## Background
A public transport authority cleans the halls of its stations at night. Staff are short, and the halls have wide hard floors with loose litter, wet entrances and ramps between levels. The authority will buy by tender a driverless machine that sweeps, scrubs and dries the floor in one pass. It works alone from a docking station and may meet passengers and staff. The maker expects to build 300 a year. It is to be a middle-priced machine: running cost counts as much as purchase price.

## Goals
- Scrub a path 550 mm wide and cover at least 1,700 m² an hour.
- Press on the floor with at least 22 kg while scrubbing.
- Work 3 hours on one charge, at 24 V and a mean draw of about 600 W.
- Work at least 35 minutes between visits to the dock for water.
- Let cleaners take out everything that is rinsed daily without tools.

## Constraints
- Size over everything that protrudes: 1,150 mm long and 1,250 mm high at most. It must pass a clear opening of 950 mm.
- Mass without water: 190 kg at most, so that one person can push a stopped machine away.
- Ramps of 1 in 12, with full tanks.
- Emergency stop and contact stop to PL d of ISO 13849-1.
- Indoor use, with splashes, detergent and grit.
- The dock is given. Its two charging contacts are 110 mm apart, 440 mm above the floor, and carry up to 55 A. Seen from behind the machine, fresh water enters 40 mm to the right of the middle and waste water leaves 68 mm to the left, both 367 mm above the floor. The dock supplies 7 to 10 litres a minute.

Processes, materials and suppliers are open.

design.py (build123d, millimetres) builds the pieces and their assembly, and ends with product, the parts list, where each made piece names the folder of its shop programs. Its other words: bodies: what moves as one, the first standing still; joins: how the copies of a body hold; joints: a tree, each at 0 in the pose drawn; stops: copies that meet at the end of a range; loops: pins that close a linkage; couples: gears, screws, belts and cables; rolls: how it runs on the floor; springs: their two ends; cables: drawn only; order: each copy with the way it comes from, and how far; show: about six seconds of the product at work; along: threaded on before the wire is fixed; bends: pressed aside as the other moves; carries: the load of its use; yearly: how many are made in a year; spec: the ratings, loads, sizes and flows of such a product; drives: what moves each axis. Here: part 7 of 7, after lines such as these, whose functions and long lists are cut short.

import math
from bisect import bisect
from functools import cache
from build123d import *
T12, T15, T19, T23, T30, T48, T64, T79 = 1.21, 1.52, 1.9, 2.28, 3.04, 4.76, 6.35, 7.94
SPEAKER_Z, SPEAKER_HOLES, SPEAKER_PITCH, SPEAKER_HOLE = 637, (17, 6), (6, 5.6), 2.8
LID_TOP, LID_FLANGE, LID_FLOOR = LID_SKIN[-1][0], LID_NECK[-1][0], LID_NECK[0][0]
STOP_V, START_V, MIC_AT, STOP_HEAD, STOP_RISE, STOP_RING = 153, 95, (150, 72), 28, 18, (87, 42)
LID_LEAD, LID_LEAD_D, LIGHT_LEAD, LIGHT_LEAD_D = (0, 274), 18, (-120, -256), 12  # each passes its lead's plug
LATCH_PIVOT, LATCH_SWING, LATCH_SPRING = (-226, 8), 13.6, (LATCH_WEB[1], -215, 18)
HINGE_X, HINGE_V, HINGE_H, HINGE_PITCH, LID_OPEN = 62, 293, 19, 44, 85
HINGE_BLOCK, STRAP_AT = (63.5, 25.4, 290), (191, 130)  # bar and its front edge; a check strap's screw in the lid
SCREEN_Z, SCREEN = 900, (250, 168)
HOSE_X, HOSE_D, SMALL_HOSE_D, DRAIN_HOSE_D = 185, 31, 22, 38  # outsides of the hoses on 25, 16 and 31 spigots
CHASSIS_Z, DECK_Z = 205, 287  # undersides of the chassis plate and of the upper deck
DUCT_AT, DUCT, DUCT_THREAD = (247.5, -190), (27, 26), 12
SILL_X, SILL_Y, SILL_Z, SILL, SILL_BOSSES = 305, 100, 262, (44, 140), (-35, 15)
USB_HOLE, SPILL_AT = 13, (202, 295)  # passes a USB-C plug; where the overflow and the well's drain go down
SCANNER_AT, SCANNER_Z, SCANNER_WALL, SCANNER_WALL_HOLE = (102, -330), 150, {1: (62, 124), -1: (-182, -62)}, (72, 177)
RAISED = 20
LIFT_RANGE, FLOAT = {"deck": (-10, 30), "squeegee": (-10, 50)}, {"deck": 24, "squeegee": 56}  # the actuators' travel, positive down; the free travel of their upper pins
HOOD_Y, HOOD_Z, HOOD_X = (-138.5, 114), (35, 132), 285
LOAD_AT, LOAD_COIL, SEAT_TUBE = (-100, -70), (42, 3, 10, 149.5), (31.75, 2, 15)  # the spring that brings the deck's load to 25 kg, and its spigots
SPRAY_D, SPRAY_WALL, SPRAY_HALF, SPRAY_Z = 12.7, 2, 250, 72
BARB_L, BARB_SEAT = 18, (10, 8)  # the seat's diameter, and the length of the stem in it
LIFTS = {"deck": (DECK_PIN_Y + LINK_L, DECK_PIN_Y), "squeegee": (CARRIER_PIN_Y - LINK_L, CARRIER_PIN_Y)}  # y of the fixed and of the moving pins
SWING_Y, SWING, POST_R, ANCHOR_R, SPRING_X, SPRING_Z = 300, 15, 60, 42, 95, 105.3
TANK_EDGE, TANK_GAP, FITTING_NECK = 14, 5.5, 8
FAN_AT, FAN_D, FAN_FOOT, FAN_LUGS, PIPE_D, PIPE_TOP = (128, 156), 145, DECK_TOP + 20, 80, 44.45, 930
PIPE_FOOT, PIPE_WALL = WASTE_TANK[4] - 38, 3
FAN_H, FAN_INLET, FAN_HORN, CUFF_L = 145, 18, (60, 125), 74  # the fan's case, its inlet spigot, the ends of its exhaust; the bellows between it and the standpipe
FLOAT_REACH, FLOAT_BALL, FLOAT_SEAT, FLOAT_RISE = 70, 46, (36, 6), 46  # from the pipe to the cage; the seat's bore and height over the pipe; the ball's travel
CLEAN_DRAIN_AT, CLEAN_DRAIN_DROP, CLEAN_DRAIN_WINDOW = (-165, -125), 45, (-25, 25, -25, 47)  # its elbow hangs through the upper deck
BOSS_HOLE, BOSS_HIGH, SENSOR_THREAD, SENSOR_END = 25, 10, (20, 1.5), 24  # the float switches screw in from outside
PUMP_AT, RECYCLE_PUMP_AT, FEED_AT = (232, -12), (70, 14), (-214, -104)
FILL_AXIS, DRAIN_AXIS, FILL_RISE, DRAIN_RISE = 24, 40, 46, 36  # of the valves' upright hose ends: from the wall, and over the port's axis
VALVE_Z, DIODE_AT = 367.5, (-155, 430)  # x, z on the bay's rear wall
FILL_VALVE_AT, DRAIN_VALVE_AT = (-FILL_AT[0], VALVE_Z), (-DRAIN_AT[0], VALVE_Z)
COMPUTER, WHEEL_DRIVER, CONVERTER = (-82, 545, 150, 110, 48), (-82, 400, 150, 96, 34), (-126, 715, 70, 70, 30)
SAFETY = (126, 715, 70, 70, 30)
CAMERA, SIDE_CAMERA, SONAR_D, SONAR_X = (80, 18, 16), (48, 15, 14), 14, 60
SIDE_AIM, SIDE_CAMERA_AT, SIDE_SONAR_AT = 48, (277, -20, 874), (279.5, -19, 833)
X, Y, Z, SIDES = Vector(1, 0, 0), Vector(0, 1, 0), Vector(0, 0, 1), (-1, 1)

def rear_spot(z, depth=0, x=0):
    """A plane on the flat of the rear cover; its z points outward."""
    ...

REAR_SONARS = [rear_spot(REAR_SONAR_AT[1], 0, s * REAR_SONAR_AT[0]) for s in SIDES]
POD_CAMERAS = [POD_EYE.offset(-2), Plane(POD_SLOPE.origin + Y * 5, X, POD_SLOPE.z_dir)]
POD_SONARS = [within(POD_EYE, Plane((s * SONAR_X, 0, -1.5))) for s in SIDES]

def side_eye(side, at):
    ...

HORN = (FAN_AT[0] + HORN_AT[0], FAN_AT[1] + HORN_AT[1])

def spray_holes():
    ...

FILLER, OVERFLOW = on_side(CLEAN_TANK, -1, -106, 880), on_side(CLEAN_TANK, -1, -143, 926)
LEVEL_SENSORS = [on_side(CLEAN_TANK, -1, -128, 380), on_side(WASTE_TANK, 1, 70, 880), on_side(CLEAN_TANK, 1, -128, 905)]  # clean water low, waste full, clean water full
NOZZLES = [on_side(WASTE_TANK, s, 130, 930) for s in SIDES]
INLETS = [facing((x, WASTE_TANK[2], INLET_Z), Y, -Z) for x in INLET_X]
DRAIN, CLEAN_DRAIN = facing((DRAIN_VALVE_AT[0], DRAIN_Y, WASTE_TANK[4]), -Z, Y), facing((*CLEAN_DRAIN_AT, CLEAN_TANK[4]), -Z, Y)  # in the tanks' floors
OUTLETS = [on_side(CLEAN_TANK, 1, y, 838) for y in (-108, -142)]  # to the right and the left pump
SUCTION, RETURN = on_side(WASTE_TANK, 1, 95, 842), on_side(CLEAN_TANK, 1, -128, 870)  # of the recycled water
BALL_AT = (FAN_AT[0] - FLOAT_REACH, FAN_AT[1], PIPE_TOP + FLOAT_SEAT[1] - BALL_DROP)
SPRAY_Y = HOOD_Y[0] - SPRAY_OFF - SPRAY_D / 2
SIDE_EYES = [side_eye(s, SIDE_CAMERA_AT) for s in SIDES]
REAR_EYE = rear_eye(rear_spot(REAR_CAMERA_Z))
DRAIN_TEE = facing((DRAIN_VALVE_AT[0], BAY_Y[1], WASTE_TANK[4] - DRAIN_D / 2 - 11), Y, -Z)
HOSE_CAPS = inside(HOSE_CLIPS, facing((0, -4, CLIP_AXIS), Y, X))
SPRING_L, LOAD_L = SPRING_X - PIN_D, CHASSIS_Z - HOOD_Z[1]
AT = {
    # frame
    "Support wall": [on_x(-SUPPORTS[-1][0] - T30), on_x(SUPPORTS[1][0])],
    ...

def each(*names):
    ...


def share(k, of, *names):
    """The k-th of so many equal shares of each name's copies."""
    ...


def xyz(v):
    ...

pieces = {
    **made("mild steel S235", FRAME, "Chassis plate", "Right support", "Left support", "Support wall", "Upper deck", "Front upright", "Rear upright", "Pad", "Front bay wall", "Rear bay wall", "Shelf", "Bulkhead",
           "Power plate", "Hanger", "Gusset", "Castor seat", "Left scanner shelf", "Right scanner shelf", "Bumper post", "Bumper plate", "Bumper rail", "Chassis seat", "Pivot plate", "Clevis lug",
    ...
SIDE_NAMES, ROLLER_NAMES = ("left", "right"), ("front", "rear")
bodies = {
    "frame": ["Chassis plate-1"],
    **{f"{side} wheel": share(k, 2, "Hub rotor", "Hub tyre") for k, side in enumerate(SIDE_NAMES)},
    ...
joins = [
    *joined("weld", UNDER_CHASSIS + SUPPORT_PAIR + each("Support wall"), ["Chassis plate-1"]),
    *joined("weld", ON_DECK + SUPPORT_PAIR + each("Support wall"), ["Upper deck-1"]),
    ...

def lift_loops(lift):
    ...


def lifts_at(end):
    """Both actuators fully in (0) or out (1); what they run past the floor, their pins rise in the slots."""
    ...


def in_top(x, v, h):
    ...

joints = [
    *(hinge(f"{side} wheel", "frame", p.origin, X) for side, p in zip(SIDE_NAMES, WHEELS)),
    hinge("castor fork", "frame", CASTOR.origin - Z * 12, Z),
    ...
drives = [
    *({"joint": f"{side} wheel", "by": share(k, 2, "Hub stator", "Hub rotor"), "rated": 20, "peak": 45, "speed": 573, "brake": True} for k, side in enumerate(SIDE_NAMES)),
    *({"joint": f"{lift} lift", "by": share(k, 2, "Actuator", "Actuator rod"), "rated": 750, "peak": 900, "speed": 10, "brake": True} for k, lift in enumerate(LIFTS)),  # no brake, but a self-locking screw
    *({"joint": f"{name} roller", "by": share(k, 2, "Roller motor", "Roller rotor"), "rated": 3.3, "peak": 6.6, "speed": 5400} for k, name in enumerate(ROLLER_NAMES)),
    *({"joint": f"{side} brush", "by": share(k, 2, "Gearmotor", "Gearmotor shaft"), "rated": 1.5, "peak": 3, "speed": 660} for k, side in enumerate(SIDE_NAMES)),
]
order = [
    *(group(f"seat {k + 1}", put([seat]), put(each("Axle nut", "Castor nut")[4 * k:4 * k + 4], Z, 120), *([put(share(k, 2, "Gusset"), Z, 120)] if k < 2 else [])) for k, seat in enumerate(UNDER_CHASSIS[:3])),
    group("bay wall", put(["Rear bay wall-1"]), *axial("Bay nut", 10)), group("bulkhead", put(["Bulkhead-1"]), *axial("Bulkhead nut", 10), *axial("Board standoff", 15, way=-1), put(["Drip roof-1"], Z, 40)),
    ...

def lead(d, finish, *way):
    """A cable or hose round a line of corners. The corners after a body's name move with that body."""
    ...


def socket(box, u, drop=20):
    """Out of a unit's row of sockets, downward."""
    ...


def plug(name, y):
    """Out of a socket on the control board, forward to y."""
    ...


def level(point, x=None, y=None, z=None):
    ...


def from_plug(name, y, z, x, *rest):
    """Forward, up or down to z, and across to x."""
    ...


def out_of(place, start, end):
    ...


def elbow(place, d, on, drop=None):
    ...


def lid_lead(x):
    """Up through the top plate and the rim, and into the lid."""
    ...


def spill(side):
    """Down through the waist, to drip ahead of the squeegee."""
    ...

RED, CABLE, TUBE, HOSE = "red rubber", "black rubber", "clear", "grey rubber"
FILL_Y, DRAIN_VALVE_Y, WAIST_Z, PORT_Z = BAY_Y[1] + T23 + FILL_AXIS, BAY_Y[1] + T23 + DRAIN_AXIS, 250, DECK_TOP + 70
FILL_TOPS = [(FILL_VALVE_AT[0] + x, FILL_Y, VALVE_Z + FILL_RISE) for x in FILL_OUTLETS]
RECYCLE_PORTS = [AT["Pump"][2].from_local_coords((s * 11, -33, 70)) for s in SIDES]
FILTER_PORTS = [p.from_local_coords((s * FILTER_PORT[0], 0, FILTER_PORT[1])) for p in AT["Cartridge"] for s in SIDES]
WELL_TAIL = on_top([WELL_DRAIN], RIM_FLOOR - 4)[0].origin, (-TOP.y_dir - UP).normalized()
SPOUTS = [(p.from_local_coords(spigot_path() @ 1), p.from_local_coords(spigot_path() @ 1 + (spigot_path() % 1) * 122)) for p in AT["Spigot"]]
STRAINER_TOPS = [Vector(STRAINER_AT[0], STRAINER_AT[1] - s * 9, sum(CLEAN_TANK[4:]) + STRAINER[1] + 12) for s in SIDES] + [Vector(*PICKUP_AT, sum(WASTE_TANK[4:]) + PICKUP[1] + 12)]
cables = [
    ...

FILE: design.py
    *(lead(4, CABLE, *socket(COMPUTER, u), (COMPUTER[0] + u, -272, 470), (COMPUTER[0] + u, -272, 312), *([(60, -280, 312)] if s > 0 else []), (s * 92, -243, 312), (s * 92, -243, SCANNER_Z + 14), (s * SCANNER_AT[0], -280, SCANNER_Z + 14), (s * SCANNER_AT[0], SCANNER_AT[1] + 19, SCANNER_Z + 14))
      for s, u in ((-1, -10), (1, 42))),
    *(lead(4, CABLE, *socket(COMPUTER, u), (COMPUTER[0] + u, -284, 470), (COMPUTER[0] + u, -280, 620), (x, -264, 670), (x, -264, z), *out_of(p, -CAMERA[2] - out, -CAMERA[2])) for p, u, x, z, out in zip(POD_CAMERAS, (20, 30), (-20, -10), (747, 722), (25, 14))),
    *(lead(3, CABLE, *plug("pod sonars", -268), (s * 45, -268, 675), (s * 45, -268, 747), *out_of(p, -35, -14)) for s, p in zip(SIDES, POD_SONARS)),
    *(lead(4, CABLE, *socket(COMPUTER, u), (COMPUTER[0] + u, -290, 470), (COMPUTER[0] + u, -290, 612), (s * 216, -255, 630), (s * 228, -20, 760), (s * 228, 35, 850), *out_of(p, -62, -SIDE_CAMERA[2])) for s, u, p in zip(SIDES, (-56, 8), SIDE_EYES)),
    *(lead(3, CABLE, *plug(f"{side} sonar", -280), (s * 208, -255, 622), (s * 222, -20, 740), (s * 226, 35, 810), *out_of(side_eye(s, SIDE_SONAR_AT), -62, -14)) for s, side in zip(SIDES, SIDE_NAMES)),
    *(lead(3, CABLE, *from_plug(f"{side} sill", -302, 360, s * 190), (s * 290, -150, 360), (s * SILL_X, SILL_Y - 15, 325), (s * SILL_X, SILL_Y - 15, SILL_Z + 11), (s * (SILL_X + 16), SILL_Y + SILL_BOSSES[0], SILL_Z + 11), (s * SILL_X, SILL_Y - 46, SILL_Z + 11), (s * SILL_X, SILL_Y - SILL[1] / 2 + 15, SILL_Z + 11)) for s, side in zip(SIDES, SIDE_NAMES)),
    lead(3, CABLE, *plug("levels", -274), (232, -255, 605), (232, -40, 620), (245, 70, 780), *out_of(LEVEL_SENSORS[1], 40, SENSOR_END)),
    lead(3, CABLE, *plug("levels", -296), (-195, -285, 597), (-215, -240, 420), (-255, -205, 380), *out_of(LEVEL_SENSORS[0], 48, SENSOR_END)),
    lead(3, CABLE, *plug("levels", -284), (226, -255, 612), (236, -190, 800), (236, -160, 895), *out_of(LEVEL_SENSORS[2], 38, SENSOR_END)),
    lead(4, CABLE, *socket(COMPUTER, -30), (-112, -280, 470), (-112, -280, SPEAKER_Z + 13), (-75, -243, SPEAKER_Z + 13), (-52, -243, SPEAKER_Z + 13)),
    lead(6, CABLE, *socket(COMPUTER, -66), (-148, -285, 470), (-222, -262, 480), (-228, 200, 620), (-205, 300, 625), (-10, 305, 640), (40, 300, 700), (40, 290, SCREEN_Z - 60), (0, 290, SCREEN_Z - 6), rear_spot(SCREEN_Z, 18).origin),
    lead(3, CABLE, *plug("light", -270), (60, -276, 648), (-150, -276, 655), (-192, -245, 700), (-192, -240, 815), in_top(*LIGHT_LEAD, -90), in_top(*LIGHT_LEAD, -9), in_top(LIGHT_LEAD[0], -273, -9)),
    lead(4, CABLE, *socket(COMPUTER, -61), (-143, -279, 470), (-218, -256, 490), (-224, 200, 604), (-205, 262, 610), (-60, 300, 640), *out_of(REAR_EYE, -CAMERA[2] - 22, -CAMERA[2])),
    *(lead(3, CABLE, *plug("rear sonars", -292), (228, -256, 575), (236, 250, 572), (130, 300, 572), (128, 365, 480), *across, *out_of(p, -26, -12.5))
      for p, across in zip(REAR_SONARS, ([(128, 372, 325), (-128, 372, 325)], []))),
    lead(6, CABLE, *socket(SAFETY, 12, 30), (150, -275, 645), (222, -255, 645), (228, 200, 652), (196, 262, 655), (150, 285, 700), (20, 262, 860), *lid_lead(2.5), in_top(2.5, 215, 50), in_top(2.5, STOP_V + 2.7, 47)),
    lead(4, CABLE, *socket(COMPUTER, -50), (-132, -279, 470), (-216, -250, 500), (-222, 200, 612), (-200, 256, 620), (-6, 262, 860), *lid_lead(-3), in_top(-20, 215, 50), in_top(-20, MIC_AT[1], 48)),
    lead(3, CABLE, "lid", in_top(0, STOP_V - 2.7, 50), in_top(0, START_V + 8, 51)),
    *(lead(2, CABLE, "lid", in_top(-20, MIC_AT[1], 48), in_top(s * MIC_AT[0], MIC_AT[1], 48), p.origin) for s, p in zip(SIDES, AT["Microphone"])),
    # the lid's check straps of wire rope; shut, each lies in a loop in the rim's well
    *(lead(2, "stainless steel", in_top(s * 200, 85, -28.5), in_top(s * 210, 65, -27), in_top(s * 210, -22, -26), in_top(s * 194, -22, -25), in_top(s * 192, 100, -23), "lid", in_top(s * STRAP_AT[0], STRAP_AT[1] - 5, LID_FLOOR - 1.5)) for s in SIDES),
    # air and water; the dock's soft nozzle seals in the fill port's cone
    lead(36, HOSE, (*HORN, FAN_FOOT + FAN_HORN[0]), (*HORN, DECK_Z)),
    *(lead(HOSE_D, HOSE, "swing", *spout, "frame", (s * HOSE_X, 352, 255), (s * HOSE_X, 345, 420), (s * HOSE_X, 328, 600), (inlet.origin.X, 305, 790), *elbow(inlet, 25, 50)[::-1]) for s, spout, inlet in zip(SIDES, SPOUTS, INLETS)),
    lead(DRAIN_HOSE_D, HOSE, DRAIN_TEE.from_local_coords((38, 0, DRAIN_AXIS + T23)), (DRAIN_VALVE_AT[0], DRAIN_VALVE_Y, VALVE_Z + DRAIN_RISE)),
    # the hand drain hoses are corrugated; each is uncapped above the water and then lowered, and drains its tank without power
    lead(HOSE_D, HOSE, DRAIN_TEE.offset(84).origin, level(DRAIN_TEE.origin, y=492), (150, 392, 740), *out_of(HOSE_CAPS[1], -110, -22)),
    lead(HOSE_D, HOSE, *elbow(CLEAN_DRAIN, 25, 35, CLEAN_DRAIN_DROP), (-232, 60, WAIST_Z), (-232, 436, WAIST_Z), (-228, 415, 480), *out_of(HOSE_CAPS[0], -160, -22)),
    lead(SMALL_HOSE_D, HOSE, FILL_TOPS[0], level(FILL_TOPS[0], z=620), (-232, 262, 660), (-240, -106, 715), *elbow(FILLER, 16, 50)[::-1]),
    *(lead(SMALL_HOSE_D, HOSE, top, level(top, z=z), (s * 228, 255, z + 50), *elbow(p, 16, 110)[::-1]) for s, top, p, z in zip(SIDES, FILL_TOPS[1:], NOZZLES, (690, 640))),
    lead(SMALL_HOSE_D, HOSE, *elbow(OVERFLOW, 16, 110), (-260, -124, 680), (-266, 60, 640), (-250, 225, 625), (-SPILL_AT[0], SPILL_AT[1], 590), spill(-1)[1]),
    lead(18, HOSE, *(WELL_TAIL[0] + WELL_TAIL[1] * run for run in (25, 76)), (190, -240, 830), (228, -150, 740), (236, -60, 712), (258, 205, 680), *spill(1)),
    # recycling: from the waste tank through the third pump and both filters into the clean tank
    lead(8, TUBE, *out_of(SUCTION, 18, 50), (258, SUCTION.origin.Y, 520), (245, RECYCLE_PORTS[1].Y, 430), level(RECYCLE_PORTS[1], z=425), RECYCLE_PORTS[1]),
    lead(8, TUBE, RECYCLE_PORTS[0], level(RECYCLE_PORTS[0], z=450), (262, RECYCLE_PORTS[0].Y, 455), (262, -125, 640), *out_of(RETURN, 54, 18)),
    lead(8, TUBE, *out_of(RETURN, -FITTING_NECK - 12, -100), FILTER_PORTS[3] + X * 34, FILTER_PORTS[3]),
    lead(8, TUBE, FILTER_PORTS[2], FILTER_PORTS[1]),
    # from the strainers up to the unions, long enough to lift each strainer out of its tank; from there down to the pumps, which prime themselves
    *(lead(8, TUBE, top, level(top, z=790), *loop, *out_of(union, -run, -FITTING_NECK - 12))
      for top, union, loop, run in zip(STRAINER_TOPS, [*OUTLETS, SUCTION], ([], [], [(20, 35, 810)]), (85, 85, 192))),
    lead(8, TUBE, *out_of(OUTLETS[0], 18, 48), (248, -108, 640), (PUMP_AT[0] + 11, PUMP_AT[1] - 33, PORT_Z + 80), (PUMP_AT[0] + 11, PUMP_AT[1] - 33, PORT_Z)),
    lead(8, TUBE, *out_of(OUTLETS[1], 18, 48), (250, -142, 640), (250, -130, 500), (212, -22, 490), (0, -22, 490), (-221, -22, 470), (-221, PUMP_AT[1] - 33, 410), (-221, PUMP_AT[1] - 33, PORT_Z)),
    *(lead(8, TUBE, (x, PUMP_AT[1] - 33, PORT_Z), (x, PUMP_AT[1] - 33, 410), (*hole, 410), (*hole, 165), (s * 296, -172, 150), "deck", (s * 298, SPRAY_Y, SPRAY_Z), (s * (SPRAY_HALF + BARB_L), SPRAY_Y, SPRAY_Z)) for s, x, hole in ((-1, -PUMP_AT[0] - 11, FEED_AT), (1, PUMP_AT[0] - 11, DUCT_AT))),
]

product = {
    "name": "Driverless sweeper-scrubber, 550 mm rollers",
    "yearly": 300,
    "pieces": pieces,
    "bodies": bodies,
    "joins": joins,
    "joints": joints,
    "loops": lift_loops("deck") + lift_loops("squeegee"),
    "couples": [{"follows": f"{name} roller motor", "drive": f"{name} roller", "between": share(k, 2, "Pinion", "Pulley"), "belt": f"Belt-{k + 1}"} for k, name in enumerate(ROLLER_NAMES)],
    "stops": [*({"joint": "swing", "at": s * SWING, "between": ["Stop post-1", "Carrier-1"]} for s in SIDES),
              *({"joint": f"{lift} float.slide", "at": at, "between": [f"Actuator pin-{k + 1}", lug]} for k, (lift, lug) in enumerate(zip(LIFTS, ("Clevis lug-1", "Tall clevis lug-1"))) for at in (0, FLOAT[lift])),
              *({"joint": "float ball", "at": at, "between": ["Float ball-1", "Float valve-1"]} for at in (0, FLOAT_RISE)),
              *({"joint": "latch", "at": at, "between": ["Latch-1", "Latch housing-1"]} for at in (0, LATCH_SWING)),
              {"joint": "lid", "at": LID_OPEN, "between": ["Hinge leaf-1", "Hinge foot-1"]},  # the check straps come taut with it and take the hand's force
              {"joint": "stop", "at": 3, "between": ["Stop head-1", "Stop button-1"]}],
    "springs": [*({"copy": copy, "from": ["swing", xyz(p.origin)], "to": ["squeegee", xyz(p.offset(SPRING_L).origin)]} for copy, p in zip(each("Centring spring"), AT["Centring spring"])),
                {"copy": "Load spring-1", "from": ["deck", [*LOAD_AT, HOOD_Z[1]]], "to": ["frame", [*LOAD_AT, CHASSIS_Z]]},
                {"copy": "Latch spring-1", "from": ["latch", xyz(in_top(0, LATCH_SPRING[0], LATCH_SPRING[2]))], "to": ["lid", xyz(in_top(0, *LATCH_SPRING[1:]))]}],
    "bends": [[brush, "Castor wheel-1"] for brush in each("Side brush")],
    "drives": drives,
    "rolls": {"along": [0, -1, 0], "wheels": [["left wheel", "Hub tyre-1"], ["right wheel", "Hub tyre-2"], ["castor wheel", "Castor wheel-1"]]},
    "cables": cables,
    "order": order,
    "show": [{"move": {f"{lift} lift": RAISED for lift in LIFTS}, "seconds": 0.8},
             {"move": lifts_at(1), "seconds": 0.4},
             {"move": {"roll": 600, "front roller": 1440, "rear roller": -1440, "left brush": 720, "right brush": -720, "swing": 10}, "seconds": 2.5, "steady": True},
             {"move": {**lifts_at(0), "swing": 0, "latch": LATCH_SWING}, "seconds": 1},
             {"move": {"lid": 75}, "seconds": 1.5}],
    "carries": [{"on": [tank], "newtons": newtons} for tank, newtons in zip(each("Clean tank", "Waste tank"), (406, 442))],  # both brim-full: 86 litres
    "spec": {"size": [None, None, 1130], "grams": 170000, "volts": 24, "watts": 600, "run_hours": 3,
             # only the spray bar and the float valve with its standpipe; the rest of each way runs in hoses and bought units
             "flows": [{"of": "water", "bar": 0.05, "in": [SPRAY_HALF + BARB_L - 2, SPRAY_Y, SPRAY_Z], "out": xyz(spray_holes()[-1].offset(-0.5).origin + Vector(0, SPRAY_Y, SPRAY_Z)), "bore": 0.7},
                       {"of": "air", "bar": 0.1, "in": xyz(Vector(BALL_AT) + Vector(FLOAT_BALL * 0.7, 0, FLOAT_RISE / 2).rotate(Axis.Z, 120)), "out": [*FAN_AT, PIPE_FOOT + 5], "open": {"float ball": 0}, "shut": {"float ball": FLOAT_RISE}, "bore": 35}]},
}
